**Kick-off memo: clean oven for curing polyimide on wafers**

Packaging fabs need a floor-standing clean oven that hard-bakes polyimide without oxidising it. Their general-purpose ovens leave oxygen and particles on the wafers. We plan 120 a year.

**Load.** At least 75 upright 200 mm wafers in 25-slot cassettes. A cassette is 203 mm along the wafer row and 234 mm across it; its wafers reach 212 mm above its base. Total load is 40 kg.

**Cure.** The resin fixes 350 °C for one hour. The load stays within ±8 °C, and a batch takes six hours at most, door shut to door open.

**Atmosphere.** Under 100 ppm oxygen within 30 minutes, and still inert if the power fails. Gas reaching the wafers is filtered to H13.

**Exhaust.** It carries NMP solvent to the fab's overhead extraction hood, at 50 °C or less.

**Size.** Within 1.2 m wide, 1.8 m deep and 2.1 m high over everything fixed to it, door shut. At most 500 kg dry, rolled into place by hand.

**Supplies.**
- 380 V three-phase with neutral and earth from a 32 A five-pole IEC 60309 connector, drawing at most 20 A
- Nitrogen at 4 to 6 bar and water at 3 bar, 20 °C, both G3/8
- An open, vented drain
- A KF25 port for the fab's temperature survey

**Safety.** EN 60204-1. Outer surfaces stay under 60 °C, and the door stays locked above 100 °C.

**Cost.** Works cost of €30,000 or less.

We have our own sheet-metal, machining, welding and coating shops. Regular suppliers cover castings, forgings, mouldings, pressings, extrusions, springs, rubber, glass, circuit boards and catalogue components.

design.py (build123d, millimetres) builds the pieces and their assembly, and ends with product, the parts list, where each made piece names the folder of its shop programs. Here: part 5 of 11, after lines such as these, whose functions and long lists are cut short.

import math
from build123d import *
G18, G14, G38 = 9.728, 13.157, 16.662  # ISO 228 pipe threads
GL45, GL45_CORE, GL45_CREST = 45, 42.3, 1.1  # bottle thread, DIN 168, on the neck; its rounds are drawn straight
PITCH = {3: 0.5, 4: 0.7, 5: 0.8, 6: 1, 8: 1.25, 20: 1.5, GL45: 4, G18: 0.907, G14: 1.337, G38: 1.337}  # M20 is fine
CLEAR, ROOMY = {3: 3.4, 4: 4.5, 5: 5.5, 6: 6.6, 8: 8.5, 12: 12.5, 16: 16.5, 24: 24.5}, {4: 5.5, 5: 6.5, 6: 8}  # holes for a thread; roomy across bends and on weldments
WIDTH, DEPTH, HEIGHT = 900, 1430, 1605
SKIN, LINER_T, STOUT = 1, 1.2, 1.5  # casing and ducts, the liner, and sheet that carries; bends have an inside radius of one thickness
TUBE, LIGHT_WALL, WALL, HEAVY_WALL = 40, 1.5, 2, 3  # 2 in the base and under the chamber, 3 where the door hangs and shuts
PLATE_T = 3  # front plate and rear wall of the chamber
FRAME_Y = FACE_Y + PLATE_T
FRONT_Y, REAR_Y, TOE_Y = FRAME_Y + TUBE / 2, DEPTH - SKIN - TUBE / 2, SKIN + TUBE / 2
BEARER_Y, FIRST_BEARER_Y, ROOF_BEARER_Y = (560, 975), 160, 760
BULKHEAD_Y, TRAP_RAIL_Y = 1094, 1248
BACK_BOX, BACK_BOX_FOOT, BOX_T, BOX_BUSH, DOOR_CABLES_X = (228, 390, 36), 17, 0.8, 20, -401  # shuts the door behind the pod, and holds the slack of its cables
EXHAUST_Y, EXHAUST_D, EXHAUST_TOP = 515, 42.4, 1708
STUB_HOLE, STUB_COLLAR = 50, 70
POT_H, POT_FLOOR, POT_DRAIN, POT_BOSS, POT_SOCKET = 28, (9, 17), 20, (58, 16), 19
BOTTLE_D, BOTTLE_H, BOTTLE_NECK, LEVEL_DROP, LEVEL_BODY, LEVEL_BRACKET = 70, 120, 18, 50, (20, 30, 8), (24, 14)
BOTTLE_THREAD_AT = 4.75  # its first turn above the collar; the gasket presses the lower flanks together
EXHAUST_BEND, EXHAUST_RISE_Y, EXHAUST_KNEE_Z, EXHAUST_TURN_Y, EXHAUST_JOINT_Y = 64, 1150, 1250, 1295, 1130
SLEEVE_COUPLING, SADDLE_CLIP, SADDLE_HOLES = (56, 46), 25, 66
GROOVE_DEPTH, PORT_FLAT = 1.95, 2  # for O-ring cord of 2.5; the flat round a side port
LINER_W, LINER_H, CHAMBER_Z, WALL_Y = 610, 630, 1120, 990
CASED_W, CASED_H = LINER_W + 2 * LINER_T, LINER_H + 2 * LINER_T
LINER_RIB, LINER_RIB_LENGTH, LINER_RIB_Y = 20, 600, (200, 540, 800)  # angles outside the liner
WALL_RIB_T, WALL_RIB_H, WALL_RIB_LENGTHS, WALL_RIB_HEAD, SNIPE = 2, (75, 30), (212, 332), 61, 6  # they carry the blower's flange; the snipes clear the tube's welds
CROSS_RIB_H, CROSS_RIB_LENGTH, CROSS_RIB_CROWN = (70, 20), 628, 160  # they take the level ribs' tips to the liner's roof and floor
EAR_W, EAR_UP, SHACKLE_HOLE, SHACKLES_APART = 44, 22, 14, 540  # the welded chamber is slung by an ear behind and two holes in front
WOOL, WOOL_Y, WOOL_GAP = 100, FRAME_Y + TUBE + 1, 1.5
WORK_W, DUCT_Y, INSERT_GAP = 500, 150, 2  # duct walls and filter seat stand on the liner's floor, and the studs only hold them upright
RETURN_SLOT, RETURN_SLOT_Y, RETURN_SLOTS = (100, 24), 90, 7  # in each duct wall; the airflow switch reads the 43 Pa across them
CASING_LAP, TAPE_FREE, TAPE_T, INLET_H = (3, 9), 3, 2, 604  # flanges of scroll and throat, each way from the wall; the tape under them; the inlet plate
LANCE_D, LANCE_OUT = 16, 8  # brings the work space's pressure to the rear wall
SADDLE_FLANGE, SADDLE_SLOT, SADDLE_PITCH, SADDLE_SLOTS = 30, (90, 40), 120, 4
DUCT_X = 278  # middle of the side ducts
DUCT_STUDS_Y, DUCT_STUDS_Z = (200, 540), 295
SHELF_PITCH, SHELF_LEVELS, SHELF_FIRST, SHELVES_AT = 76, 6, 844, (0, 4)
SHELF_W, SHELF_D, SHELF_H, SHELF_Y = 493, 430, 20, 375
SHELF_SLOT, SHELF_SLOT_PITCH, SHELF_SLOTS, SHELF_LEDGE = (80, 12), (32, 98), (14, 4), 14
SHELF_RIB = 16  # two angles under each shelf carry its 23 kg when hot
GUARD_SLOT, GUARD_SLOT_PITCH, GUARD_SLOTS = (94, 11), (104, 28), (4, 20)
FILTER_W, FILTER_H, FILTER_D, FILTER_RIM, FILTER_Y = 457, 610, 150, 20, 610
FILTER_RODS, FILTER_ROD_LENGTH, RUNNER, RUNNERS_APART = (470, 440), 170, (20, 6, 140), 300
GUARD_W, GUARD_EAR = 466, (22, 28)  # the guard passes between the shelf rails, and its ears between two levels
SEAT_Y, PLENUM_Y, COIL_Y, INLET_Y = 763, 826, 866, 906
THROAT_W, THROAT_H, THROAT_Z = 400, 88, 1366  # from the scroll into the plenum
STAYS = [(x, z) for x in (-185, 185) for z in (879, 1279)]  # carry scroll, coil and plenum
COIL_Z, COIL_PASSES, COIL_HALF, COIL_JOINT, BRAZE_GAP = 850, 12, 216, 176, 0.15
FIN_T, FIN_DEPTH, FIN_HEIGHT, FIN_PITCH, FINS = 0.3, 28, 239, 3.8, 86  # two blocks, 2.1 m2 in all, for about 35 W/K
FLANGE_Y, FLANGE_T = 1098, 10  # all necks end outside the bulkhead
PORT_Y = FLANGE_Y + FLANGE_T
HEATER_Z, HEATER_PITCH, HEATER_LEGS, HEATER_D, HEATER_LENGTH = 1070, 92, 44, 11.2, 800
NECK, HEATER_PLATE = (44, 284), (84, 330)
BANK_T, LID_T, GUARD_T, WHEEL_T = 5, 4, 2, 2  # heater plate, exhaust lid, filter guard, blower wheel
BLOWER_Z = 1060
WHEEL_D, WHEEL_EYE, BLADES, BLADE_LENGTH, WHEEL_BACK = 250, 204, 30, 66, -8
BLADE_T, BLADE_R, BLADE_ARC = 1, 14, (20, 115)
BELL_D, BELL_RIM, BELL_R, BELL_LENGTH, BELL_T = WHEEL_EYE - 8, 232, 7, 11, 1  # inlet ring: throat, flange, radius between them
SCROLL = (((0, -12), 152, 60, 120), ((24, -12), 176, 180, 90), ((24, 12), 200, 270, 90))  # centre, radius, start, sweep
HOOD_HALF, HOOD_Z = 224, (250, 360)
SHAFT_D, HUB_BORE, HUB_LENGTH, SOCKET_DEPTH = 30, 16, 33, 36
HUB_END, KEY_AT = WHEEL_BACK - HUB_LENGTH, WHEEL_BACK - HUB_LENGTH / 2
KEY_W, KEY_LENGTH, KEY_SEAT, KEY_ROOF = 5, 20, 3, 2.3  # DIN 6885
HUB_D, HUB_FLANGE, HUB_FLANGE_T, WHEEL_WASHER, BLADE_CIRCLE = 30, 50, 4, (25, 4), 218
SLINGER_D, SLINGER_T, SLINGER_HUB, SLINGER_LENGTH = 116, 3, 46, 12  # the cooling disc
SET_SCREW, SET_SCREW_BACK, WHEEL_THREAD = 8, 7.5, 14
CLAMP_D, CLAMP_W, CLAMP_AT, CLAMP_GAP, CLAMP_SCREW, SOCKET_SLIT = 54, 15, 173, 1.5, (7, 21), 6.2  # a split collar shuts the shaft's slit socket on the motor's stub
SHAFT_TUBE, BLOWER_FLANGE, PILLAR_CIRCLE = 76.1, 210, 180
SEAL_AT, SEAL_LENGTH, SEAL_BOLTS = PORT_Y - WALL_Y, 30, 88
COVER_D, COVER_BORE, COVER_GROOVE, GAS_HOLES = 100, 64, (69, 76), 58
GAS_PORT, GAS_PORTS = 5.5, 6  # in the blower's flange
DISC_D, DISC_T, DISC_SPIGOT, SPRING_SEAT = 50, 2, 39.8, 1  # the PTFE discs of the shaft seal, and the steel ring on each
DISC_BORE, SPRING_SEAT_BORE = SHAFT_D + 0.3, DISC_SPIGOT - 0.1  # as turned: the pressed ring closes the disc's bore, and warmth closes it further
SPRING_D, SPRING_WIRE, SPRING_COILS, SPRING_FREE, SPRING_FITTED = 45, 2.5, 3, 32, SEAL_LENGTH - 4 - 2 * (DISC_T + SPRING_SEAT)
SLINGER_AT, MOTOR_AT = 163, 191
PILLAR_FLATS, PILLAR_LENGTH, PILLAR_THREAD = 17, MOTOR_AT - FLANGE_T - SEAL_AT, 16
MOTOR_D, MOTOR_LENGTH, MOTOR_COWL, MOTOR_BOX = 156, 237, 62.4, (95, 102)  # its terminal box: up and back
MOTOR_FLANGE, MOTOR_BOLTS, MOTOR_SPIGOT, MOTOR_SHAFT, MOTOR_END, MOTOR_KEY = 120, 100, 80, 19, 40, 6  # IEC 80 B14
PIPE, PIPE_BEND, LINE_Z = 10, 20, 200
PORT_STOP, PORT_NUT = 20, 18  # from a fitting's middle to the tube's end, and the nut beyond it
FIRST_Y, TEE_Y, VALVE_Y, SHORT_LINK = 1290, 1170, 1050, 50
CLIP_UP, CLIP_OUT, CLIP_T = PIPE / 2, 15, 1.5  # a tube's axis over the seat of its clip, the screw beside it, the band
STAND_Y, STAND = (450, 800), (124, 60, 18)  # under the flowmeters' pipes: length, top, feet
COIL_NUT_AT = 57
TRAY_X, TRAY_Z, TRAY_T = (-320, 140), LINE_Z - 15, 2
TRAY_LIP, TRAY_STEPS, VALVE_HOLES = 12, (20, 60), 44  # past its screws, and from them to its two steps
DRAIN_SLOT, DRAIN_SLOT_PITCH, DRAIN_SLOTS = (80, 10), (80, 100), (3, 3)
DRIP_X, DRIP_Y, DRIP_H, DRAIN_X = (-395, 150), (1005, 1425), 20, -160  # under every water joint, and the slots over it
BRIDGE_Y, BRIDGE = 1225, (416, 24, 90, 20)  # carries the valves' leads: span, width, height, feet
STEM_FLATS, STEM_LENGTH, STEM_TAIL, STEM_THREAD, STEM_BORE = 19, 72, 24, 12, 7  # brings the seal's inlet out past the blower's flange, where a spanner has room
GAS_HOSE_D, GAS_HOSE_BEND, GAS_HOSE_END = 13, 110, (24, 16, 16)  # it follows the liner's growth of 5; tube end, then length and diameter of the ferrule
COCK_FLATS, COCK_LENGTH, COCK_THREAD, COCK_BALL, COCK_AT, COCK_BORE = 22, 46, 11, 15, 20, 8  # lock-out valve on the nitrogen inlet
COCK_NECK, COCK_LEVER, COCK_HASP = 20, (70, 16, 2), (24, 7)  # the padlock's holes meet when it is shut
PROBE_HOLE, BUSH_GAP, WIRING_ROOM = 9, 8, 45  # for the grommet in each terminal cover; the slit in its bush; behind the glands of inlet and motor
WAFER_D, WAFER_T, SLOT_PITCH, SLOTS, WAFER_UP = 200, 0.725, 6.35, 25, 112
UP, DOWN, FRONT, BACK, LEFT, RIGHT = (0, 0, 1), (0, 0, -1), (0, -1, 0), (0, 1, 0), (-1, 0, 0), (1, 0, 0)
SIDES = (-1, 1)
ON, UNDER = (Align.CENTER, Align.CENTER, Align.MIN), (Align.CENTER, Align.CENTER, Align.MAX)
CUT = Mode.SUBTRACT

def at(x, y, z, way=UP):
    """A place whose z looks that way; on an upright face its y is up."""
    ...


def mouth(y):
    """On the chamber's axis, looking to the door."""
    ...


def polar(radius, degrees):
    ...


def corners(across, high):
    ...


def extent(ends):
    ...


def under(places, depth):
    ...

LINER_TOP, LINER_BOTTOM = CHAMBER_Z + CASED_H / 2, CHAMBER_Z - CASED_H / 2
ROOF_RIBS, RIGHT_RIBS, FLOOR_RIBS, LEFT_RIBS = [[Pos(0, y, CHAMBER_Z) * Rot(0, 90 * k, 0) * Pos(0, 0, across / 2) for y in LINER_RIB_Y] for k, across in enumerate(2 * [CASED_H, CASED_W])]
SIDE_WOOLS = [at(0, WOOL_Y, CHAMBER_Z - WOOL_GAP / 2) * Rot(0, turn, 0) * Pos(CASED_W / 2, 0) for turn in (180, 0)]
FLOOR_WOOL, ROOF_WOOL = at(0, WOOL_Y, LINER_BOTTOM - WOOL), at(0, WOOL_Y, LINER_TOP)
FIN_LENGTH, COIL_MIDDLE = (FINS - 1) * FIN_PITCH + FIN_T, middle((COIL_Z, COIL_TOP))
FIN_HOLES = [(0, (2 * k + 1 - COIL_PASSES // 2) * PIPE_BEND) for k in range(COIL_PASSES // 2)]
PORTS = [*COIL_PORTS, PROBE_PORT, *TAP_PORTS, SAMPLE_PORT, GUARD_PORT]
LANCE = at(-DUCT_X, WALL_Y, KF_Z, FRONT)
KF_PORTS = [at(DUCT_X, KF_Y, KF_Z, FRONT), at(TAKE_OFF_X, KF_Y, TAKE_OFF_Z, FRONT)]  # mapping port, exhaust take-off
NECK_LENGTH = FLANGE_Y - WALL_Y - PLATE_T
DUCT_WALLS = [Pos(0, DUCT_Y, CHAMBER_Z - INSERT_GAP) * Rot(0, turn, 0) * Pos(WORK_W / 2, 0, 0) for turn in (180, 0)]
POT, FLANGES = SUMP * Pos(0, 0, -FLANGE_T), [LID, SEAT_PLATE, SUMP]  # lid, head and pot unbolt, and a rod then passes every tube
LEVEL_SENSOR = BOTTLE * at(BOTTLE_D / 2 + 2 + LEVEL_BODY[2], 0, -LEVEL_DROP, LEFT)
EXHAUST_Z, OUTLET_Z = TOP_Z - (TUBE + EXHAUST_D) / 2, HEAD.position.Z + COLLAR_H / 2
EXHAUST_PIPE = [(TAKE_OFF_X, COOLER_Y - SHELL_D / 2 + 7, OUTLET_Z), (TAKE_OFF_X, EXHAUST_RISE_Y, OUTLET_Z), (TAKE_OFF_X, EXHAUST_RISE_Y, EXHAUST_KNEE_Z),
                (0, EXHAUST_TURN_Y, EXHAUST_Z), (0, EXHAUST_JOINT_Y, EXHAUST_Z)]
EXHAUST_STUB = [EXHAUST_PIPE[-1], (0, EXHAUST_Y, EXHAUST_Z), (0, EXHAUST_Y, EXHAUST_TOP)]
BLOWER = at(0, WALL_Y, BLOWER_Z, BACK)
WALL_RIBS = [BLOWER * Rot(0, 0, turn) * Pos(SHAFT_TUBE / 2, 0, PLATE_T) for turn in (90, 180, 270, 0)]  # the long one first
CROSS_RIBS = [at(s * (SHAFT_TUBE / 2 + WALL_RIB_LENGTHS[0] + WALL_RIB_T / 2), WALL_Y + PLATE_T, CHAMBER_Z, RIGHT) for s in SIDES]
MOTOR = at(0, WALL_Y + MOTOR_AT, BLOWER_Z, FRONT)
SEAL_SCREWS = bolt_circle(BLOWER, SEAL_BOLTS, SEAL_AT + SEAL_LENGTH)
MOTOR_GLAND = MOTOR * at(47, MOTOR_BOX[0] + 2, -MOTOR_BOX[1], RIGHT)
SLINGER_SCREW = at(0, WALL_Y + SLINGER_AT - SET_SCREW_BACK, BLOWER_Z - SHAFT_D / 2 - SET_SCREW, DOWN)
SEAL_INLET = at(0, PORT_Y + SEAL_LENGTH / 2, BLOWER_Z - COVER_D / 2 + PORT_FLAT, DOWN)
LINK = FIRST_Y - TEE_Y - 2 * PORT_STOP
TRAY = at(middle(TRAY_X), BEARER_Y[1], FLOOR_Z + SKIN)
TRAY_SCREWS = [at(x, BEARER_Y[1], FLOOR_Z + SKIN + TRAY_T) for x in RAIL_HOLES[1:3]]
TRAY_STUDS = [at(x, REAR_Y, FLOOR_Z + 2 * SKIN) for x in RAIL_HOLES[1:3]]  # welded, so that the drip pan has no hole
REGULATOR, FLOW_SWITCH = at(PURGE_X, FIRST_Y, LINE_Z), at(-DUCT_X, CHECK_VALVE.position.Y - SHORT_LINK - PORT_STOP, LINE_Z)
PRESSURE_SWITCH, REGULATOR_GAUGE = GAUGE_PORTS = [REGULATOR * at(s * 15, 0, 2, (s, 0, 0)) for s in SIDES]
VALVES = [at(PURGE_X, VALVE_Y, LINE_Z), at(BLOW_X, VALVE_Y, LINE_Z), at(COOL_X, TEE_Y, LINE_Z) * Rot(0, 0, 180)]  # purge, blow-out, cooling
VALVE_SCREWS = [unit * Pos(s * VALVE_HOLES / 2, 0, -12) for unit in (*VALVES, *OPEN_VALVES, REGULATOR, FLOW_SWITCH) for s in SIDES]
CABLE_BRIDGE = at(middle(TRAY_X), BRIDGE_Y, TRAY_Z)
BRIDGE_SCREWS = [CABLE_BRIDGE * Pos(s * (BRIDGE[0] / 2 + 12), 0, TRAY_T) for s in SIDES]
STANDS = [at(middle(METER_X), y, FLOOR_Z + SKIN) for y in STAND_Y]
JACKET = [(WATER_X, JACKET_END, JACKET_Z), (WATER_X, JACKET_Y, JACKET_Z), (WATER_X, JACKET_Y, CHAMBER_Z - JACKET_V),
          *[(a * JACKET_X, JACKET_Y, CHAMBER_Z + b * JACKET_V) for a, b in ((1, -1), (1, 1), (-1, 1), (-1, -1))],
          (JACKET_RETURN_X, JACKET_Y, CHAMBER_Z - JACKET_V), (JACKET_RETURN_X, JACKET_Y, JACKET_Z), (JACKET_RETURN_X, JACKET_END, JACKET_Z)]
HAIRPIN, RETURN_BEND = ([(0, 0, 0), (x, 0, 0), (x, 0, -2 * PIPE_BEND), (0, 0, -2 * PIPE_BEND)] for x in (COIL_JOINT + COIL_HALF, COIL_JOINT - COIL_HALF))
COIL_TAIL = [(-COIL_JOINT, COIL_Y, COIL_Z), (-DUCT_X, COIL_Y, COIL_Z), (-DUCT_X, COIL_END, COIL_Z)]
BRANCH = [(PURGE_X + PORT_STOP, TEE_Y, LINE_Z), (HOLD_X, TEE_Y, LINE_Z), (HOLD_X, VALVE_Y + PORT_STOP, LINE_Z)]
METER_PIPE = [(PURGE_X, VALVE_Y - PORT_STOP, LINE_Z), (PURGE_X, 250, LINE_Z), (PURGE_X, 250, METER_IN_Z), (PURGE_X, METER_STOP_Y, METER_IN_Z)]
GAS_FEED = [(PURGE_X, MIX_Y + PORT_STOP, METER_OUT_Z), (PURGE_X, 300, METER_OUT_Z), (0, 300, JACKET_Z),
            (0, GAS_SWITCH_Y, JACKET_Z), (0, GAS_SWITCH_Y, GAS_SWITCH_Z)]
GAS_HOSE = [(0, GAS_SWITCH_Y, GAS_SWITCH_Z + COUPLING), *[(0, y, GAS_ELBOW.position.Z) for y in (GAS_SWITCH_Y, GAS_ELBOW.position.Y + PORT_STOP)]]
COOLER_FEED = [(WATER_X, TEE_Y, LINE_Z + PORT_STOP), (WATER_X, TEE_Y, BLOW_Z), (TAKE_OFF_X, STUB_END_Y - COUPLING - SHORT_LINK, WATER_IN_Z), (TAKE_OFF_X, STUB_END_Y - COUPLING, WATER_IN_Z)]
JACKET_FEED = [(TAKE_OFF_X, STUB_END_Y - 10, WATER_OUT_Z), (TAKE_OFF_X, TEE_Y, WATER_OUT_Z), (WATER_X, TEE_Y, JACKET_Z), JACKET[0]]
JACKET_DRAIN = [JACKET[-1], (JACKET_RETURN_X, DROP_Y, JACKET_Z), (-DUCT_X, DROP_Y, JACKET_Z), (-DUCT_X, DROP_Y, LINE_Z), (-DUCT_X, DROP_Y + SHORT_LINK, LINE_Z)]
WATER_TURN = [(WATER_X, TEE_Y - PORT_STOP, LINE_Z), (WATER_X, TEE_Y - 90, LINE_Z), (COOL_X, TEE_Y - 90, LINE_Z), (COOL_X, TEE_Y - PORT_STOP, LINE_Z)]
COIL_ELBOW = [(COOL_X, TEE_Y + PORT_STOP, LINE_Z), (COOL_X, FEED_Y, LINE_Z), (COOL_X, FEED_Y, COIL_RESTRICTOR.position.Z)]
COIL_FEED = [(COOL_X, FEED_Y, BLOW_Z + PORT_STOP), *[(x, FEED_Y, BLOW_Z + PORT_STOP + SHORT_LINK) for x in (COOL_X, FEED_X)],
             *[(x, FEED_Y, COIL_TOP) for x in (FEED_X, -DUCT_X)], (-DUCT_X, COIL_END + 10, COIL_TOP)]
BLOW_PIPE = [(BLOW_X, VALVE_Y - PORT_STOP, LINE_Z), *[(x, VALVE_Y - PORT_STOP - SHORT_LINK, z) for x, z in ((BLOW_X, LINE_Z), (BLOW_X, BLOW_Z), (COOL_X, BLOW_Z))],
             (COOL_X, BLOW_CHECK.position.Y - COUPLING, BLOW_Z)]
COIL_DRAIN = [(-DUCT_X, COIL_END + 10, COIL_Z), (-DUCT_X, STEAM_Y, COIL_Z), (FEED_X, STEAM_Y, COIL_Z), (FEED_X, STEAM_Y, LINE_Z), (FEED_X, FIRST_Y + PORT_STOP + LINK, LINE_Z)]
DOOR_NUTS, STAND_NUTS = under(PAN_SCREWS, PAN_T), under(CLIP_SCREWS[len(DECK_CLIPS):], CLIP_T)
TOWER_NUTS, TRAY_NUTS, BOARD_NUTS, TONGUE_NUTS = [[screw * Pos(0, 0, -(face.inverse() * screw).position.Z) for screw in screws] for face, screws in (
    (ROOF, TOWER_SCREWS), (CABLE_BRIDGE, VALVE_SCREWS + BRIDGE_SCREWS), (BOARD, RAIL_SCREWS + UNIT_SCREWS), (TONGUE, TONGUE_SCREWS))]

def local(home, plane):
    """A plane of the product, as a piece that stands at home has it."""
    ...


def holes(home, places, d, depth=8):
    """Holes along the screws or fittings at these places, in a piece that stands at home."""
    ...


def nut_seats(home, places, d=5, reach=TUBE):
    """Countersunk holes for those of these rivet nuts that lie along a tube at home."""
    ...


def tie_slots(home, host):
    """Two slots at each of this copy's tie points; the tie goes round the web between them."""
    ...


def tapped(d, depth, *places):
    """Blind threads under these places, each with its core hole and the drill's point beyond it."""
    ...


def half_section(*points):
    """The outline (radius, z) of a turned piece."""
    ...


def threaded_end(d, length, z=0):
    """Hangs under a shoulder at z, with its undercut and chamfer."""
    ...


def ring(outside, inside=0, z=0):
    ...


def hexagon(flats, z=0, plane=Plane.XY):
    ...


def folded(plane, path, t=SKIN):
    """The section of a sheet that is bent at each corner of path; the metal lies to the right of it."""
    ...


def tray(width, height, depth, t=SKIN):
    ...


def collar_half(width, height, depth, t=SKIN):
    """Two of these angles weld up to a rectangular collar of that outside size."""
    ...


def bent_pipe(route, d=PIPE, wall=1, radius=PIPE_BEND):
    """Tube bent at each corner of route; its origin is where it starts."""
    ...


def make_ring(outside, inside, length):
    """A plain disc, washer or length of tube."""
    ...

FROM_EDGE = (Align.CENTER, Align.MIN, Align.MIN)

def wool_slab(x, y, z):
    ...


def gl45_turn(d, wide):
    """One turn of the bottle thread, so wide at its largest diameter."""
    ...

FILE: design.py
def make_trap_bottle():
    r, neck, ridge = BOTTLE_D / 2, GL45_CORE / 2, gl45_turn(GL45, GL45_CREST)
    with BuildPart() as bottle:
        revolve(half_section((0, -BOTTLE_H), (r, -BOTTLE_H), (r, -30), (neck, -10), (26, -4), (26, 0), (neck, 0), (neck, BOTTLE_NECK), (18, BOTTLE_NECK), (18, -10), (r - 3, -31),
                             (r - 3, 3 - BOTTLE_H), (0, 3 - BOTTLE_H)), Axis.Z)
        with Locations(*[(0, 0, BOTTLE_THREAD_AT + k * PITCH[GL45]) for k in range(2)]):
            add(ridge)
    return bottle.part


def make_level_bracket():
    (wide, foot), (x, _, z) = LEVEL_BRACKET, (POT.inverse() * LEVEL_SENSOR).position
    with BuildPart() as bracket:
        extrude(folded(Plane.XZ, [(x, z - LEVEL_BODY[1] / 2), (x, -POT_H - BOX_T), (x + foot, -POT_H - BOX_T)], STOUT), wide / 2, both=True)
    return bracket.part


def make_level_sensor():
    with BuildPart() as sensor:
        Box(*LEVEL_BODY, align=ON)
        fillet(sensor.edges().filter_by(Axis.Z), 2)
    return sensor.part


def make_exhaust_pipe():
    return bent_pipe(EXHAUST_PIPE, EXHAUST_D, WALL, EXHAUST_BEND)


def make_exhaust_stub():
    """It ends open under the fab's extraction hood, so that no duct can shut it or draw on the chamber."""
    return bent_pipe(EXHAUST_STUB, EXHAUST_D, WALL, EXHAUST_BEND)


def make_exhaust_coupling():
    d, length = SLEEVE_COUPLING
    with BuildPart() as coupling:
        Cylinder(d / 2, length)
        with Locations((0, -d / 2 - 3)):
            Box(30, 14, length - 12)  # its lock
        Hole(EXHAUST_D / 2)
    return coupling.part


def make_stub_clip():
    r, up = (EXHAUST_D + CLIP_T) / 2, EXHAUST_D / 2
    with BuildPart() as clip:
        with BuildLine(Plane.XZ) as band:
            CenterArc((0, up), r, 0, 90)
            FilletPolyline((r, up), (r, CLIP_T / 2), (SADDLE_HOLES / 2 + 8, CLIP_T / 2), radius=1.5 * CLIP_T)
        with BuildSketch(Plane.YZ), Locations((0, up + r)):
            Rectangle(SADDLE_CLIP, CLIP_T)
        sweep(path=band.line)
        with Locations((SADDLE_HOLES / 2, 0)):
            Hole(ROOMY[5] / 2)
        mirror(about=Plane.YZ)
    return clip.part


def make_stub_collar():
    """Lies on the roof round the stub, and keeps the insulation's dust out of the clean room."""
    return make_ring(STUB_COLLAR, EXHAUST_D + 0.6, PLATE_T)


# ---------------------------------------------------------------- insulation

WOOL_LENGTH = BULKHEAD_Y - WOOL_Y


def rib_grooves(home, ribs):
    """A saw cut for each angle's leg, and a rebate for its foot."""
    with Locations(*[home.inverse() * rib * Pos(0, LINER_RIB / 2) for rib in ribs]):
        Box(WIDTH, LINER_RIB + 2 * WOOL_GAP, 2 * (LINER_T + WOOL_GAP), mode=CUT)
        with Locations((0, (LINER_RIB - LINER_T) / 2)):
            Box(WIDTH, LINER_T + 2 * WOOL_GAP, 2 * (LINER_RIB + WOOL_GAP), mode=CUT)


def make_floor_wool():
    with BuildPart() as slab:
        add(wool_slab(CASED_W + 2 * WOOL, BEARER_Y[1] - SADDLE_FLANGE / 2 - 1 - WOOL_Y, WOOL))
        with Locations((0, 0, 2 * STOUT)):
            Box(CASED_W + 2 * WOOL, WALL_Y - 2 * STOUT - WOOL_Y, WOOL - 4 * STOUT, align=FROM_EDGE)  # a tongue fills the saddle
        with Locations((0, FIRST_BEARER_Y - WOOL_Y, 0)):
            Box(WIDTH, 14, 8, mode=CUT)  # over the deck's screws
        rib_grooves(FLOOR_WOOL, FLOOR_RIBS)
    return slab.part


def make_side_wool():
    with BuildPart() as slab:
        Box(WOOL, WOOL_LENGTH, CASED_H - WOOL_GAP, align=(Align.MIN, Align.MIN, Align.CENTER))
        rib_grooves(SIDE_WOOLS[1], RIGHT_RIBS)
    return slab.part


def make_right_roof_wool():
    with BuildPart() as slab:
        Box(CASED_W / 2 + WOOL, WOOL_LENGTH, WOOL, align=Align.MIN)
        with Locations((0, EXHAUST_Y - WOOL_Y, EXHAUST_Z - EXHAUST_D / 2 - 2 * WOOL_GAP - LINER_TOP)):
            Box(EXHAUST_D + 6 * WOOL_GAP, WOOL_LENGTH, WOOL, align=FROM_EDGE, mode=CUT)  # the cold exhaust runs here
        with Locations((0, WALL_Y + PLATE_T / 2 - WOOL_Y)):
            Box(EAR_W + 4 * WOOL_GAP, PLATE_T + 8 * WOOL_GAP, 2 * EAR_UP + EAR_W + 4 * WOOL_GAP, mode=CUT)
        rib_grooves(ROOF_WOOL, ROOF_RIBS)
    return slab.part


def make_left_roof_wool():
    with BuildPart() as slab:
        mirror(make_right_roof_wool(), Plane.YZ)
    return slab.part


def make_throat_wool():
    with BuildPart() as strip:
        with BuildSketch():
            Rectangle(CASED_W + 2 * WOOL, CASED_H + 2 * WOOL - 8)
            Rectangle(CASED_W, CASED_H, mode=CUT)
        extrude(amount=WOOL_Y - FRAME_Y - PIPE)
    return strip.part


def make_rear_wool():
    home = mouth(BULKHEAD_Y)
    with BuildPart() as blanket:
        with Locations((0, -WOOL_GAP / 2)):
            Box(CASED_W - 2 * WOOL_GAP, CASED_H - WOOL_GAP, BULKHEAD_Y - WALL_Y - PLATE_T, align=ON)
        with Locations(*[home.inverse() * rib for rib in WALL_RIBS[:2]]):
            Box(2 * CASED_H, WALL_RIB_T + 4 * WOOL_GAP, 2 * (WALL_RIB_H[0] + WOOL_GAP), mode=CUT)
        with Locations(*[home.inverse() * rib for rib in WALL_RIBS]):
            Box(BLOWER_FLANGE, WALL_RIB_T + 4 * WOOL_GAP, 2 * NECK_LENGTH, mode=CUT)  # a cross slit opens over the blower's flange
        with Locations(*[home.inverse() * rib for rib in CROSS_RIBS]):
            Box(2 * (CROSS_RIB_H[0] + WOOL_GAP), 2 * CASED_H, WALL_RIB_T + 4 * WOOL_GAP, mode=CUT)
        holes(home, PORTS, 22, 2 * WOOL)
        holes(home, KF_PORTS, 41, 2 * WOOL)
        holes(home, [BLOWER], SHAFT_TUBE + 2 * SNIPE, 2 * WOOL)
        with Locations(*[home.inverse() * at(side * (DUCT_X + NECK[0] / 2), PORT_Y, HEATER_Z, BACK) for side in SIDES]):
            Box(2 * NECK[0] + 2 * WOOL_GAP, NECK[1] + 2 * WOOL_GAP, 4 * WOOL, mode=CUT)
    return blanket.part


# ---------------------------------------------------------------- ducts, filter and shelves

SCROLL_DEPTH = WALL_Y - INLET_Y - SKIN
SCROLL_BACK = TAPE_T + SKIN
INSERT_W, INSERT_H = WORK_W - INSERT_GAP, LINER_H - 2 * INSERT_GAP


def make_scroll():
    with BuildPart() as scroll:
        with BuildSketch(Plane.XY.offset(SCROLL_BACK)):
            with BuildLine():
                edges = []
                for grown in (0, SKIN):
                    arcs = [CenterArc(centre, radius + grown, start, turn) for centre, radius, start, turn in SCROLL]
                    outlet = Line(arcs[-1] @ 1, (HOOD_HALF + grown, HOOD_Z[1]))
                    edges.append((arcs[0] @ 0, outlet @ 1))
                for inner, outer in zip(*edges):
                    Line(inner, outer)
            make_face()
        extrude(amount=SCROLL_DEPTH - SCROLL_BACK, dir=UP)
    return scroll.part


def make_scroll_hood():
    (cx, cy), radius, start, _ = SCROLL[0]
    x, y = polar(radius + SKIN, start)
    with BuildPart() as hood:
        path = [(cx + x, cy + y), (cx + x, HOOD_Z[0]), (-HOOD_HALF, HOOD_Z[0]), (-HOOD_HALF, HOOD_Z[1])]
        extrude(folded(Plane.XY.offset(SCROLL_BACK), path), SCROLL_DEPTH - SCROLL_BACK, dir=UP)
    return hood.part


def make_hood_top():
    with BuildPart() as top:
        with Locations((0, HOOD_Z[1], SCROLL_BACK)):
            Box(2 * HOOD_HALF + 6, SKIN, SCROLL_DEPTH - SCROLL_BACK, align=FROM_EDGE)
    return top.part


def casing_outline(grown):
    """The room inside scroll and hood, so much larger all round."""
    (cx, cy), first, start, sweep_to = SCROLL[0]
    cheek = polar(first + SKIN, start)[0] - grown
    tongue = math.degrees(math.acos(cheek / (first + grown)))
    x, low, high = HOOD_HALF + grown, HOOD_Z[0] - grown, HOOD_Z[1] + grown
    with BuildSketch() as outline:
        with BuildLine():
            arcs = [CenterArc(centre, radius + grown, begin, turn) for centre, radius, begin, turn in (((cx, cy), first, tongue, start + sweep_to - tongue), *SCROLL[1:])]
            Polyline(arcs[-1] @ 1, (x, high), (-x, high), (-x, low), (cx + cheek, low), arcs[0] @ 0)
        make_face()
        fillet(outline.vertices().sort_by(Axis.Y)[len(SCROLL):], CASING_LAP[0])
    return outline.sketch


def scroll_band(t):
    with BuildPart() as band:
        with BuildSketch():
            add(casing_outline(CASING_LAP[0]))
            add(casing_outline(-CASING_LAP[1]), mode=CUT)
        extrude(amount=t, dir=UP)
    return band.part


def make_scroll_flange():
    """Presses a tape on the rear wall, which is the scroll's back."""
    return scroll_band(SKIN)


def throat_band(t):
    with BuildPart() as band:
        with BuildSketch():
            RectangleRounded(THROAT_W + 2 * CASING_LAP[1], THROAT_H + 2 * CASING_LAP[1], CASING_LAP[0])
            RectangleRounded(THROAT_W, THROAT_H, SKIN, mode=CUT)
        extrude(amount=t)
    return band.part


def make_throat_flange():
    """Presses a tape on the inlet plate."""
    return throat_band(SKIN)


def throat_and_stays():
    with BuildSketch() as openings:
        with Locations((0, THROAT_Z - CHAMBER_Z)):
            RectangleRounded(THROAT_W, THROAT_H, SKIN)
        with Locations(*[(x, z - CHAMBER_Z) for x, z in STAYS]):
            Circle(3.75)
    return openings.sketch


def make_inlet_plate():
    with BuildPart() as plate:
        Box(2 * (HOOD_HALF + CASING_LAP[1]), INLET_H, SKIN, align=UNDER)
        extrude(throat_and_stays(), -SKIN, mode=CUT)
        with Locations((0, BLOWER_Z - CHAMBER_Z)):
            Hole(BELL_D / 2 + BELL_R)
    return plate.part


def make_inlet_ring():
    """A bell mouth that reaches into the wheel's eye, so that little gas leaks back round it."""
    throat = BELL_D / 2
    with BuildPart() as bell:
        with BuildSketch(Plane.XZ) as section:
            Polygon((throat - BELL_T, 0), (throat, 0), (throat, BELL_LENGTH), (BELL_RIM / 2, BELL_LENGTH), (BELL_RIM / 2, BELL_LENGTH + BELL_T),
                    (throat - BELL_T, BELL_LENGTH + BELL_T), align=None)
            for grown in (0, BELL_T):
                fillet(section.vertices().sort_by_distance((throat - grown, BELL_LENGTH + grown, 0))[0], BELL_R + grown)
        revolve(axis=Axis.Z)
    return bell.part


def make_plenum():
    with BuildPart() as plenum:
        add(tray(INSERT_W, INSERT_H, PLENUM_Y - SEAT_Y - PLATE_T))
        extrude(throat_and_stays(), -SKIN, mode=CUT)
    return plenum.part


def make_throat():
    return collar_half(THROAT_W + 2 * SKIN, THROAT_H + 2 * SKIN, INLET_Y - PLENUM_Y - SCROLL_BACK)


def make_filter_seat():
    with BuildPart() as seat:
        with BuildSketch():
            with Locations((0, -INSERT_GAP / 2)):
                RectangleRounded(INSERT_W, INSERT_H + INSERT_GAP, 2)
            RectangleRounded(FILTER_W - 2 * FILTER_RIM, FILTER_H - 2 * FILTER_RIM, 5, mode=CUT)
            with Locations(*corners(*FILTER_RODS)):
                Circle(3, mode=CUT)  # M6
        extrude(amount=-PLATE_T)
    return seat.part


def make_filter_runner():
    wide, high, length = RUNNER
    with BuildPart() as runner:
        with BuildSketch(Plane.YZ):
            Polygon((-high / 2, 0), (high / 2, 0), (high / 2, length - high), (-high / 2, length), align=None)  # the filter rides up its nose
        extrude(amount=wide / 2, both=True)
    return runner.part


def make_filter_frame():
    with BuildPart() as frame:
        Box(FILTER_W, FILTER_H, FILTER_D, align=UNDER)
        Box(FILTER_W - 2 * FILTER_RIM, FILTER_H - 2 * FILTER_RIM, FILTER_D, align=UNDER, mode=CUT)
    return frame.part


def make_filter_pack():
    half, pleats = FILTER_W / 2 - FILTER_RIM, 30
    across = [half * (k / pleats - 1) for k in range(2 * pleats + 1)]
    with BuildPart() as pack:
        with BuildSketch(Plane.XZ):
            Polygon(*[(x, 25 - FILTER_D - 20 * (k % 2)) for k, x in enumerate(across)], *[(-x, -5 - 20 * (k % 2)) for k, x in enumerate(across)], align=None)
        extrude(amount=FILTER_H / 2 - FILTER_RIM, both=True)
    return pack.part


def make_filter_gasket():
    with BuildPart() as gasket:
        with BuildSketch():
            Rectangle(FILTER_W, FILTER_H)
            Rectangle(FILTER_W - 2 * FILTER_RIM, FILTER_H - 2 * FILTER_RIM, mode=CUT)
        extrude(amount=SEAT_Y - FILTER_Y - FILTER_D + 0.7)  # free; the guard squeezes it to 3
    return gasket.part


def make_filter_guard():
    """Clamps the filter on its seat and evens out the flow."""
    with BuildPart() as guard:
        with BuildSketch():
            RectangleRounded(GUARD_W, FILTER_H + 6, 5)
            with Locations(*corners(*FILTER_RODS)):
                RectangleRounded(*GUARD_EAR, 5)
            with GridLocations(*GUARD_SLOT_PITCH, *GUARD_SLOTS):
                SlotOverall(*GUARD_SLOT, mode=CUT)
            with Locations(*corners(*FILTER_RODS)):
                Circle(3.5, mode=CUT)
        extrude(amount=GUARD_T)
    return guard.part


def make_duct_wall():
    with BuildPart() as wall:
        extrude(folded(Plane.XY, [((LINER_W - WORK_W) / 2 - INSERT_GAP, 0), (0, 0), (0, PLENUM_Y - DUCT_Y)]), INSERT_H / 2, both=True)
        with BuildSketch(Plane.YZ):
            with Locations((RETURN_SLOT_Y, 0)), GridLocations(1, SHELF_PITCH, 1, RETURN_SLOTS):
                SlotOverall(*RETURN_SLOT)  # the gas returns here
            with Locations(*[(y - DUCT_Y, s * DUCT_STUDS_Z) for y in DUCT_STUDS_Y for s in SIDES]):
                SlotCenterToCenter(3 * INSERT_GAP, 7.5, rotation=90)
        extrude(amount=SKIN, mode=CUT)
        holes(DUCT_WALLS[0], under([LANCE], DUCT_Y - WALL_Y), LANCE_D + 2)
    return wall.part


def make_shelf_rail():
    """A channel: its upper flange keeps a drawn shelf from tipping."""
    high = SHELF_H + 1 + STOUT
    with BuildPart() as rail:
        extrude(folded(Plane.XZ, [(-SHELF_LEDGE, high), (0, high), (0, -STOUT), (-SHELF_LEDGE, -STOUT)], STOUT), SHELF_D / 2, both=True)
    return rail.part


def make_shelf_rib():
    half = SHELF_RIB / 2
    with BuildPart() as rib:
        extrude(folded(Plane.YZ, [(half, SHELF_RIB), (half, 0), (-half, 0)], STOUT), SHELF_W / 2 - 3 * STOUT, both=True)
    return rib.part


def make_shelf():
    with BuildPart() as shelf:
        add(tray(SHELF_W, SHELF_D, SHELF_H, STOUT))
        with BuildSketch():
            with GridLocations(*SHELF_SLOT_PITCH, *SHELF_SLOTS):
                SlotOverall(*SHELF_SLOT, rotation=90)
        extrude(amount=-STOUT, mode=CUT)
    return shelf.part


def make_cassette():
    """25 slots at 6.35 for upright wafers of 200."""
    length = 203
    rods = [*[polar(WAFER_D / 2 + 4, turn) for turn in (-125, -55)], *[polar(WAFER_D / 2 + 5, turn) for turn in (0, 180)]]
    comb = [(r, (k - SLOTS // 2) * SLOT_PITCH + z) for k in range(SLOTS) for r, z in ((8, -2), (4, -0.85), (4, 0.85), (8, 2))]
    with BuildPart() as rod:
        revolve(half_section((0, 2 - length / 2), (8, 2 - length / 2), *comb, (8, length / 2 - 2), (0, length / 2 - 2)), Axis.Z)
    with BuildPart() as cassette:
        with BuildSketch(*[Plane.YZ.offset(s * (length / 2 - 1.5)) for s in SIDES]):
            with Locations((0, 65)):
                RectangleRounded(234, 130, 6)
                RectangleRounded(150, 44, 12, mode=CUT)
        extrude(amount=1.5, both=True)
        with Locations(*[at(0, y, WAFER_UP + z, RIGHT) for y, z in rods]):
            add(rod.part)
    return cassette.part


def make_wafer():
    with BuildPart() as wafer:
        Cylinder(WAFER_D / 2, WAFER_T)
        with Locations((0, WAFER_D / 2)):
            Box(math.sqrt(2), math.sqrt(2), 2, rotation=(0, 0, 45), mode=CUT)  # notch, 1 deep
    return wafer.part


# ---------------------------------------------------------------- blower


def make_shaft_tube():
    return make_ring(SHAFT_TUBE, SHAFT_TUBE - 2 * WALL, NECK_LENGTH)


def make_blower_flange():
    with BuildPart() as flange:
        extrude(ring(BLOWER_FLANGE, SHAFT_D + 4), -FLANGE_T)
        with PolarLocations(GAS_HOLES / 2, GAS_PORTS, 180 / GAS_PORTS):
            Hole(GAS_PORT / 2)  # nitrogen passes the inner disc here
        with PolarLocations(PILLAR_CIRCLE / 2, 4, 45):
            Hole(4)  # M8
        with PolarLocations(SEAL_BOLTS / 2, 4, 45):
            Hole(2.5)  # M5
    return flange.part


def make_seal_cover():
    home = BLOWER * Pos(0, 0, SEAL_AT)
    with BuildPart() as cover:
        extrude(ring(COVER_D, SHAFT_D + 4), SEAL_LENGTH)
        chamfer(cover.edges().filter_by(GeomType.CIRCLE).group_by(SortBy.RADIUS)[-1], 0.5)
        extrude(ring(COVER_BORE), SEAL_LENGTH - 4, mode=CUT)
        extrude(ring(*COVER_GROOVE[::-1]), GROOVE_DEPTH, mode=CUT)
        holes(home, SEAL_SCREWS, CLEAR[5], SEAL_LENGTH)
        with Locations(home.inverse() * SEAL_INLET):
            Box(40, 40, 5, align=ON, mode=CUT)
        holes(home, [SEAL_INLET], G14, 18)  # G1/4
    return cover.part


def make_seal_disc():
    """Floats on the shaft; its spigot centres the spring."""
    bore, rim, spigot = DISC_BORE / 2, DISC_D / 2, DISC_SPIGOT / 2
    with BuildPart() as disc:
        revolve(half_section((bore, 0), (rim, 0), (rim, DISC_T), (spigot, DISC_T), (spigot, 5), (spigot - 1, 6), (bore, 6)), Axis.Z)
    return disc.part


def make_spring_seat():
    """Pressed on a disc's spigot: it spreads the spring's force, and keeps the warm PTFE from growing away from the shaft."""
    return make_ring(DISC_D, SPRING_SEAT_BORE, SPRING_SEAT)


def make_seal_spring():
    return make_ring(SPRING_D, SPRING_D - 2 * SPRING_WIRE, SPRING_FITTED)


def shaft_keyways():
    """The seat of the wheel's key, and the slit that takes the motor's and lets the socket close."""
    with BuildSketch(Plane.XZ.offset(KEY_SEAT - HUB_BORE / 2)) as slots:
        for station, length, wide in ((KEY_AT, KEY_LENGTH, KEY_W), (MOTOR_AT - 4, 2 * SOCKET_DEPTH - 4, SOCKET_SLIT)):
            with Locations((0, station)):
                SlotOverall(length, wide, rotation=90)
    return slots.sketch

def make_blower_shaft():
    """One diameter behind the wheel: with the motor drawn, cooling disc, seal cover and seal discs slide off rearward."""
    tip, end = HUB_END + 1, MOTOR_AT - 4
    seat, r, bore = HUB_BORE / 2 - 0.015, SHAFT_D / 2 - 0.015, MOTOR_SHAFT / 2
    with BuildPart() as shaft:
        revolve(half_section((0, tip), (seat - 0.5, tip), (seat, tip + 0.5), (seat, WHEEL_BACK), (r - 0.6, WHEEL_BACK), (r, WHEEL_BACK + 2),
                             (r, end - 2), (r - 0.6, end), (bore + 0.5, end), (bore, end - 0.5), (bore, end - SOCKET_DEPTH), (0, end - SOCKET_DEPTH)), Axis.Z)
        tapped(6, WHEEL_THREAD, at(0, 0, tip, DOWN))
        with Locations(at(0, 0, tip, DOWN)):
            CounterSinkHole(2.5, 4, 4, 60)  # DIN 332 centre
        extrude(shaft_keyways(), -SHAFT_D / 2, mode=CUT)
    return shaft.part


def make_shaft_clamp():
    """One half. The two screws face opposite ways, so that the collar runs in balance."""
    seat, out = CLAMP_SCREW
    with BuildPart() as half:
        extrude(ring(CLAMP_D, SHAFT_D - 0.03), CLAMP_W / 2, both=True)
        split(bisect_by=Plane.YZ.offset(CLAMP_GAP / 2))
        for side, d in ((1, CLEAR[6]), (-1, 6)):
            holes(Location(), [at(0, side * out, 0, RIGHT)], d, CLAMP_D)
        with Locations(at(seat, out, 0, RIGHT)):
            Cylinder(5.25, CLAMP_D, align=ON, mode=CUT)
    return half.part


def make_cooling_disc():
    with BuildPart() as disc:
        extrude(ring(SLINGER_D, SHAFT_D), -SLINGER_T)
        extrude(ring(SLINGER_HUB, SHAFT_D), -SLINGER_LENGTH)
        chamfer(disc.edges().filter_by(GeomType.CIRCLE).group_by(SortBy.RADIUS)[0], 0.5)
        holes(BLOWER * Pos(0, 0, SLINGER_AT), [SLINGER_SCREW], 5, 9)  # M5
    return disc.part


def make_wheel_hub():
    with BuildPart() as hub:
        extrude(ring(HUB_D, HUB_BORE), -HUB_LENGTH)
        extrude(ring(HUB_FLANGE, HUB_BORE, -WHEEL_T), -HUB_FLANGE_T)
        chamfer(hub.edges().filter_by(GeomType.CIRCLE).group_by(SortBy.RADIUS)[0], 0.5)
        Box(KEY_W, HUB_BORE / 2 + KEY_ROOF, HUB_LENGTH, align=(Align.CENTER, Align.MIN, Align.MAX), mode=CUT)
    return hub.part


def make_wheel_disc():
    return make_ring(WHEEL_D, HUB_D + 0.2, WHEEL_T)


def make_wheel_ring():
    return make_ring(WHEEL_D, WHEEL_EYE, WHEEL_T)


def make_wheel_blade():
    """Curved forward; its origin is the centre of curvature."""
    with BuildPart() as blade:
        with BuildSketch():
            Circle(BLADE_R + BLADE_T)
            Circle(BLADE_R, mode=CUT)
            Polygon((0, 0), *[polar(3 * BLADE_R, turn) for turn in BLADE_ARC], align=None, mode=Mode.INTERSECT)
        extrude(amount=-BLADE_LENGTH)
    return blade.part


def make_wheel_washer():
    return make_ring(WHEEL_WASHER[0], CLEAR[6], WHEEL_WASHER[1])


def make_wheel_key():
    with BuildPart() as key:
        with BuildSketch(Plane.XZ):
            SlotOverall(KEY_LENGTH, KEY_W, rotation=90)
        extrude(amount=-KEY_W)
    return key.part


def make_motor_pillar():
    with BuildPart() as pillar:
        extrude(hexagon(PILLAR_FLATS), PILLAR_LENGTH)
        revolve(threaded_end(8, FLANGE_T - 0.5), Axis.Z)
        tapped(8, PILLAR_THREAD, (0, 0, PILLAR_LENGTH))
    return pillar.part


def make_motor_plate(stock=0):
    """stock: what the blank has in the bore."""
    with BuildPart() as plate:
        extrude(ring(BLOWER_FLANGE, MOTOR_SPIGOT - 2 * stock), FLANGE_T)  # IEC B14 spigot, H7
        with PolarLocations(PILLAR_CIRCLE / 2, 4, 45):
            Hole(CLEAR[8] / 2)
        with PolarLocations(MOTOR_BOLTS / 2, 4, 45):
            Hole(CLEAR[6] / 2)
    return plate.part


def make_motor_housing():
    r, flange, (up, back) = MOTOR_D / 2, MOTOR_FLANGE / 2, MOTOR_BOX
    with BuildPart() as housing:
        with BuildSketch(Plane.XY.offset(-37)):
            Circle(r - 8)
            with PolarLocations(r - 7, 36):
                Rectangle(13.6, 2.5)
        extrude(amount=37 + MOTOR_COWL - MOTOR_LENGTH)
        revolve(half_section((0, -54), (r - 3, -54), (r - 3, -37), (flange, -37), (flange, 0), (MOTOR_SPIGOT / 2, 0), (MOTOR_SPIGOT / 2, 3), (0, 3)), Axis.Z)
        with Locations((0, up, -back)):
            Box(94, 56, 94)  # terminal box
        with Locations((0, up + 25, -back)):
            Box(98, 8, 98)
        holes(MOTOR, [MOTOR_GLAND], 20, 12)  # M20 x 1.5
        with Locations(MOTOR.inverse() * MOTOR_GLAND * Pos(0, 0, -12)):
            Box(34, 24, WIRING_ROOM - 12, align=UNDER, mode=CUT)
        with PolarLocations(MOTOR_BOLTS / 2, 4, 45):
            Cylinder(3, 22, mode=CUT)
        Hole(MOTOR_SHAFT / 2 + 0.1)
    return housing.part


def make_motor_cowl():
    with BuildPart() as cowl:
        extrude(ring(MOTOR_D, z=-MOTOR_LENGTH), MOTOR_COWL)
        fillet(cowl.edges().group_by(Axis.Z)[0], 7.8)
        extrude(ring(0.94 * MOTOR_D, z=3 - MOTOR_LENGTH), MOTOR_COWL, mode=CUT)
        with BuildSketch(Plane.XY.offset(-MOTOR_LENGTH)):
            for k in (0.36, 0.3, 0.24, 0.18, 0.12):
                Circle(MOTOR_D * (k + 0.018))
                Circle(MOTOR_D * (k - 0.018), mode=CUT)
            with PolarLocations(0, 3):
                Rectangle(MOTOR_D, 0.04 * MOTOR_D, mode=CUT)  # spokes of the air grille
        extrude(amount=4, mode=CUT)
    return cowl.part


def make_motor_shaft():
    with BuildPart() as shaft:
        extrude(ring(MOTOR_SHAFT, z=MOTOR_END), 0.1 * MOTOR_D - MOTOR_END - MOTOR_LENGTH)
        chamfer(shaft.edges().group_by(Axis.Z)[-1], 0.7)
        with Locations((0, 9, MOTOR_END / 2)):
            Box(MOTOR_KEY, MOTOR_KEY, 30)  # key
        extrude(ring(6, z=MOTOR_END), -12, mode=CUT)
        with Locations((0, 0, MOTOR_COWL / 2 - MOTOR_LENGTH)):
            Cylinder(0.1 * MOTOR_D, 25)
            with PolarLocations(0.22 * MOTOR_D, 7):
                Box(0.28 * MOTOR_D, 3, 25)  # fan
    return shaft.part


# ---------------------------------------------------------------- gas and water


def make_seal_jacket():
    return bent_pipe(JACKET)


def make_coil_hairpin():
    return bent_pipe(HAIRPIN)


def make_return_bend():
    return bent_pipe(RETURN_BEND)


def make_coil_tail():
    return bent_pipe(COIL_TAIL)


def make_fin_block():
    """Each fin has a drawn collar round each tube, which reaches the next fin."""
    bore = (PIPE + BRAZE_GAP) / 2
    with BuildPart() as block:
        with Locations(*[(0, 0, k * FIN_PITCH) for k in range(FINS)]):
            Box(FIN_DEPTH, FIN_HEIGHT, FIN_T, align=ON)
        with Locations(*FIN_HOLES):
            Cylinder(bore + FIN_T, FIN_LENGTH, align=ON)
            Cylinder(bore, FIN_LENGTH, align=ON, mode=CUT)
    return block.part


def make_coil_cheek():
    """Ties the two blocks together and reaches the inlet plate, so that the gas goes to the wheel through the fins."""
    with BuildPart() as cheek:
        with BuildSketch():
            with Locations((-FIN_DEPTH / 2, 0)):
                Rectangle(FIN_DEPTH / 2 + INLET_Y - COIL_Y - 1, 2 * PIPE_BEND * COIL_PASSES, align=(Align.MIN, Align.CENTER))
            with GridLocations(1, 2 * PIPE_BEND, 1, COIL_PASSES):
                Circle(PIPE / 2 + 0.25, mode=CUT)
        extrude(amount=SKIN / 2, both=True)
    return cheek.part


def make_meter_pipe():
    return bent_pipe(METER_PIPE)


def make_gas_feed_pipe():
    return bent_pipe(GAS_FEED)


def make_branch_pipe():
    return bent_pipe(BRANCH)


def make_link_pipe():
    return make_ring(PIPE, PIPE - 2, LINK)


def make_short_link():
    return make_ring(PIPE, PIPE - 2, SHORT_LINK)


def make_return_pipe():
    return make_ring(PIPE, PIPE - 2, SHORT_LINK + 2 * PORT_STOP + LINK)


def make_gas_stem():
    """G1/4 into the seal cover, and a tube end of 10 below."""
    with BuildPart() as stem:
        extrude(hexagon(STEM_FLATS), STEM_LENGTH)
        revolve(threaded_end(G14, STEM_THREAD), Axis.Z)
        extrude(ring(PIPE, z=STEM_LENGTH), STEM_TAIL)
        chamfer(stem.edges().group_by(Axis.Z)[-1], 0.5)
        Hole(STEM_BORE / 2)
    return stem.part


def make_gas_hose():
    (bare, ferrule, ferrule_d), (start, corner, end) = GAS_HOSE_END, [Vector(*p) - Vector(*GAS_HOSE[0]) for p in GAS_HOSE]
    tails = [Plane(tip, z_dir=corner - tip) for tip in (start, end)]
    first, last = [tail.offset(bare + ferrule / 2).origin for tail in tails]
    with BuildPart() as hose:
        with Locations(first):
            add(bent_pipe([first, corner, last], GAS_HOSE_D, (GAS_HOSE_D - PIPE) / 2 + 1, GAS_HOSE_BEND))
        with Locations(*tails):
            Cylinder(PIPE / 2, bare, align=ON)
            with Locations((0, 0, bare)):
                Cylinder(ferrule_d / 2, ferrule, align=ON)
            Cylinder(PIPE / 2 - 1, bare + ferrule, align=ON, mode=CUT)
    return hose.part


def make_elbow():
    with BuildPart() as elbow:
        Box(18, 18, 18)
        compression_ends(BACK, UP)
        with Locations(at(0, -5, 0, BACK)):
            Cylinder(4, PORT_STOP + 5, align=ON, mode=CUT)
        Cylinder(3.9, PORT_STOP, align=ON, mode=CUT)
    return elbow.part


def make_cock_body():
    """G3/8 at both ends."""
    neck, (reach, eye) = Plane(at(0, 0, COCK_AT, BACK)), COCK_HASP
    with BuildPart() as body:
        extrude(hexagon(COCK_FLATS), COCK_LENGTH)
        Cylinder(G38 / 2, COCK_THREAD, align=UNDER)
        with Locations(neck):
            Cylinder(7, COCK_NECK, align=ON)
        with BuildSketch(neck.offset(COCK_NECK)):
            SlotCenterPoint((reach / 2, 0), (reach, 0), COCK_LEVER[1])
            with Locations((reach, 0)):
                Circle(eye / 2, mode=CUT)
        extrude(amount=-COCK_LEVER[2])
        extrude(ring(G38, z=COCK_LENGTH), -COCK_THREAD - 2, mode=CUT)
        Hole(COCK_BORE / 2)
        with Locations(neck):
            Sphere(COCK_BALL / 2 + 0.05, mode=CUT)
            Cylinder(3.05, COCK_NECK, align=ON, mode=CUT)
    return body.part


def make_cock_handle():
    neck, (length, wide, thick), (reach, eye) = Plane(at(0, 0, COCK_AT, BACK)), COCK_LEVER, COCK_HASP
    with BuildPart() as handle:
        with Locations(neck):
            Sphere(COCK_BALL / 2)
            Cylinder(3, COCK_NECK + 6, align=ON)
        Hole(COCK_BORE / 2, 2 * COCK_LENGTH)
        with BuildSketch(neck.offset(COCK_NECK + 0.5)):
            SlotCenterPoint((0, length / 2), (0, length), wide)
            with Locations((0, reach)):
                Circle(eye / 2, mode=CUT)
        extrude(amount=thick)
        extrude(hexagon(10, COCK_NECK + 0.5 + thick, neck), 3)
    return handle.part


def make_blow_out_pipe():
    return bent_pipe(BLOW_PIPE)


def make_condenser_feed_pipe():
    return bent_pipe(COOLER_FEED)


def make_coil_elbow_pipe():
    return bent_pipe(COIL_ELBOW)


def make_jacket_feed_pipe():
    return bent_pipe(JACKET_FEED)


def make_jacket_drain_pipe():
    return bent_pipe(JACKET_DRAIN)


def make_water_turn_pipe():
    return bent_pipe(WATER_TURN)


def make_coil_feed_pipe():
    return bent_pipe(COIL_FEED)


def make_coil_drain_pipe():
    """Steam and blow-out gas leave by a port of their own, to an open drain: no valve lies behind the coil, and they never meet the closed water loop."""
    return bent_pipe(COIL_DRAIN)


def make_valve_tray():
    length, high = REAR_Y - BEARER_Y[1], TRAY_Z - TRAY.position.Z
    near, far = TRAY_STEPS[0], length - TRAY_STEPS[1]
    path = [(-TRAY_LIP, TRAY_T), (near, TRAY_T), (near, high), (far, high), (far, TRAY_T + SKIN), (length + TRAY_LIP, TRAY_T + SKIN)]  # its rear foot stands in the drip pan
    with BuildPart() as hat:
        extrude(folded(Plane.YZ, path, TRAY_T), extent(TRAY_X) / 2, both=True)
        holes(TRAY, TRAY_SCREWS + TRAY_STUDS, ROOMY[5])
        nut_seats(TRAY, TRAY_NUTS, 4, length)
        with BuildSketch(local(TRAY, Plane.XY.offset(TRAY_Z))), Locations((DRAIN_X, TEE_Y)), GridLocations(*DRAIN_SLOT_PITCH, *DRAIN_SLOTS):
            SlotOverall(*DRAIN_SLOT, rotation=90)
        extrude(amount=-TRAY_T, mode=CUT)
    return hat.part


def make_drip_pan():
    return tray(extent(DRIP_X), extent(DRIP_Y), DRIP_H)


def make_leak_sensor():
    with BuildPart() as sensor:
        Cylinder(14, 14, align=ON)
        fillet(sensor.edges().group_by(Axis.Z)[-1], 2)
        Box(30, 8, 1, align=ON, mode=CUT)  # water creeps under the lens here
    return sensor.part


def make_cable_bridge():
    span, wide, high, foot = BRIDGE
    half = [(span / 2, high), (span / 2, TRAY_T), (span / 2 + foot, TRAY_T)]
    with BuildPart() as bridge:
        extrude(folded(Plane.XZ, [*[(-x, z) for x, z in half[::-1]], *half], TRAY_T), wide / 2, both=True)
        holes(CABLE_BRIDGE, BRIDGE_SCREWS, 5)
        tie_slots(CABLE_BRIDGE, "Cable bridge-1")
    return bridge.part


def make_pipe_stand():
    (length, top, foot), high = STAND, LINE_Z - CLIP_UP - STANDS[0].position.Z
    half = [(top / 2, high), (top / 2, TRAY_T), (top / 2 + foot, TRAY_T)]
    with BuildPart() as hat:
        extrude(folded(Plane.YZ, [*[(-y, z) for y, z in half[::-1]], *half], TRAY_T), length / 2, both=True)
        nut_seats(STANDS[0], STAND_NUTS[::len(STANDS)], reach=length)
    return hat.part


def make_pipe_clip():
    r = (PIPE + CLIP_T) / 2
    with BuildPart() as clip:
        with BuildLine(Plane.XZ) as band:
            CenterArc((0, CLIP_UP), r, 0, 180)
            FilletPolyline((r, CLIP_UP), (r, CLIP_T / 2), (CLIP_OUT + 6, CLIP_T / 2), radius=1.5 * CLIP_T)
        with BuildSketch(Plane.XY.offset(CLIP_UP)), Locations((-r, 0)):
            Rectangle(CLIP_T, 12)
        sweep(path=band.line)
        with Locations((CLIP_OUT, 0)):
            Hole(2.75)
    return clip.part


def compression_ends(*ways):
    """A neck and a nut for the tube, each way from the origin."""
    for way in ways:
        end = Plane(at(0, 0, 0, way))
        with Locations(end):
            Cylinder(8, PORT_STOP, align=ON)
        extrude(hexagon(19, PORT_STOP, end), PORT_NUT)
        with Locations(end.offset(PORT_STOP)):
            Cylinder(PIPE / 2, PORT_NUT, align=ON, mode=CUT)


def inline_body():
    """A block on two feet, with a tube end toward each way along y."""
    with BuildPart() as body:
        Box(30, 36, 30)
        with Locations((0, 0, -15)):
            Box(54, 16, 3, align=ON)
        holes(VALVES[0], VALVE_SCREWS[:2], CLEAR[4], 4)
        compression_ends(FRONT, BACK)
    return body.part


def make_valve_body():
    """Flows toward -y: up beside the seat, and down through it."""
    with BuildPart() as body:
        add(inline_body())
        revolve(half_section((0, 15), (6, 15), (6, COIL_NUT_AT - 0.5), (4, COIL_NUT_AT - 0.5), (4, COIL_NUT_AT + 6), (0, COIL_NUT_AT + 6)), Axis.Z)  # core tube, M8
        extrude(ring(27, z=6), 7, mode=CUT)
        extrude(ring(9.1, z=13), 28, mode=CUT)
        with Locations(at(0, 6, 0, BACK), at(0, 3, 0, FRONT)):
            Cylinder(4, 24, align=ON, mode=CUT)
        with Locations((0, 0), (0, 9.5)):
            Cylinder(2.75, 7, align=ON, mode=CUT)
    return body.part


def make_valve_coil():
    with BuildPart() as coil:
        with Locations((0, 0, 15)):
            Box(30, 36, COIL_NUT_AT - 15, align=ON)
        fillet(coil.edges().filter_by(Axis.Z), 3)
        with Locations((0, 29, 38)):
            Box(22, 22, 26)  # moulded plug, EN 175301-803, with its suppressor
        Hole(6.05)
    return coil.part


def make_regulator():
    with BuildPart() as regulator:
        add(inline_body())
        revolve(half_section((0, 15), (15, 15), (17, 20), (17, 45), (12, 52), (15, 54), (15, 78), (0, 78)), Axis.Z)
        Cylinder(4, 2 * PORT_STOP, rotation=(90, 0, 0), mode=CUT)
        holes(REGULATOR, GAUGE_PORTS, G18, 9)  # G1/8
        holes(REGULATOR, GAUGE_PORTS, 3, 15)
    return regulator.part
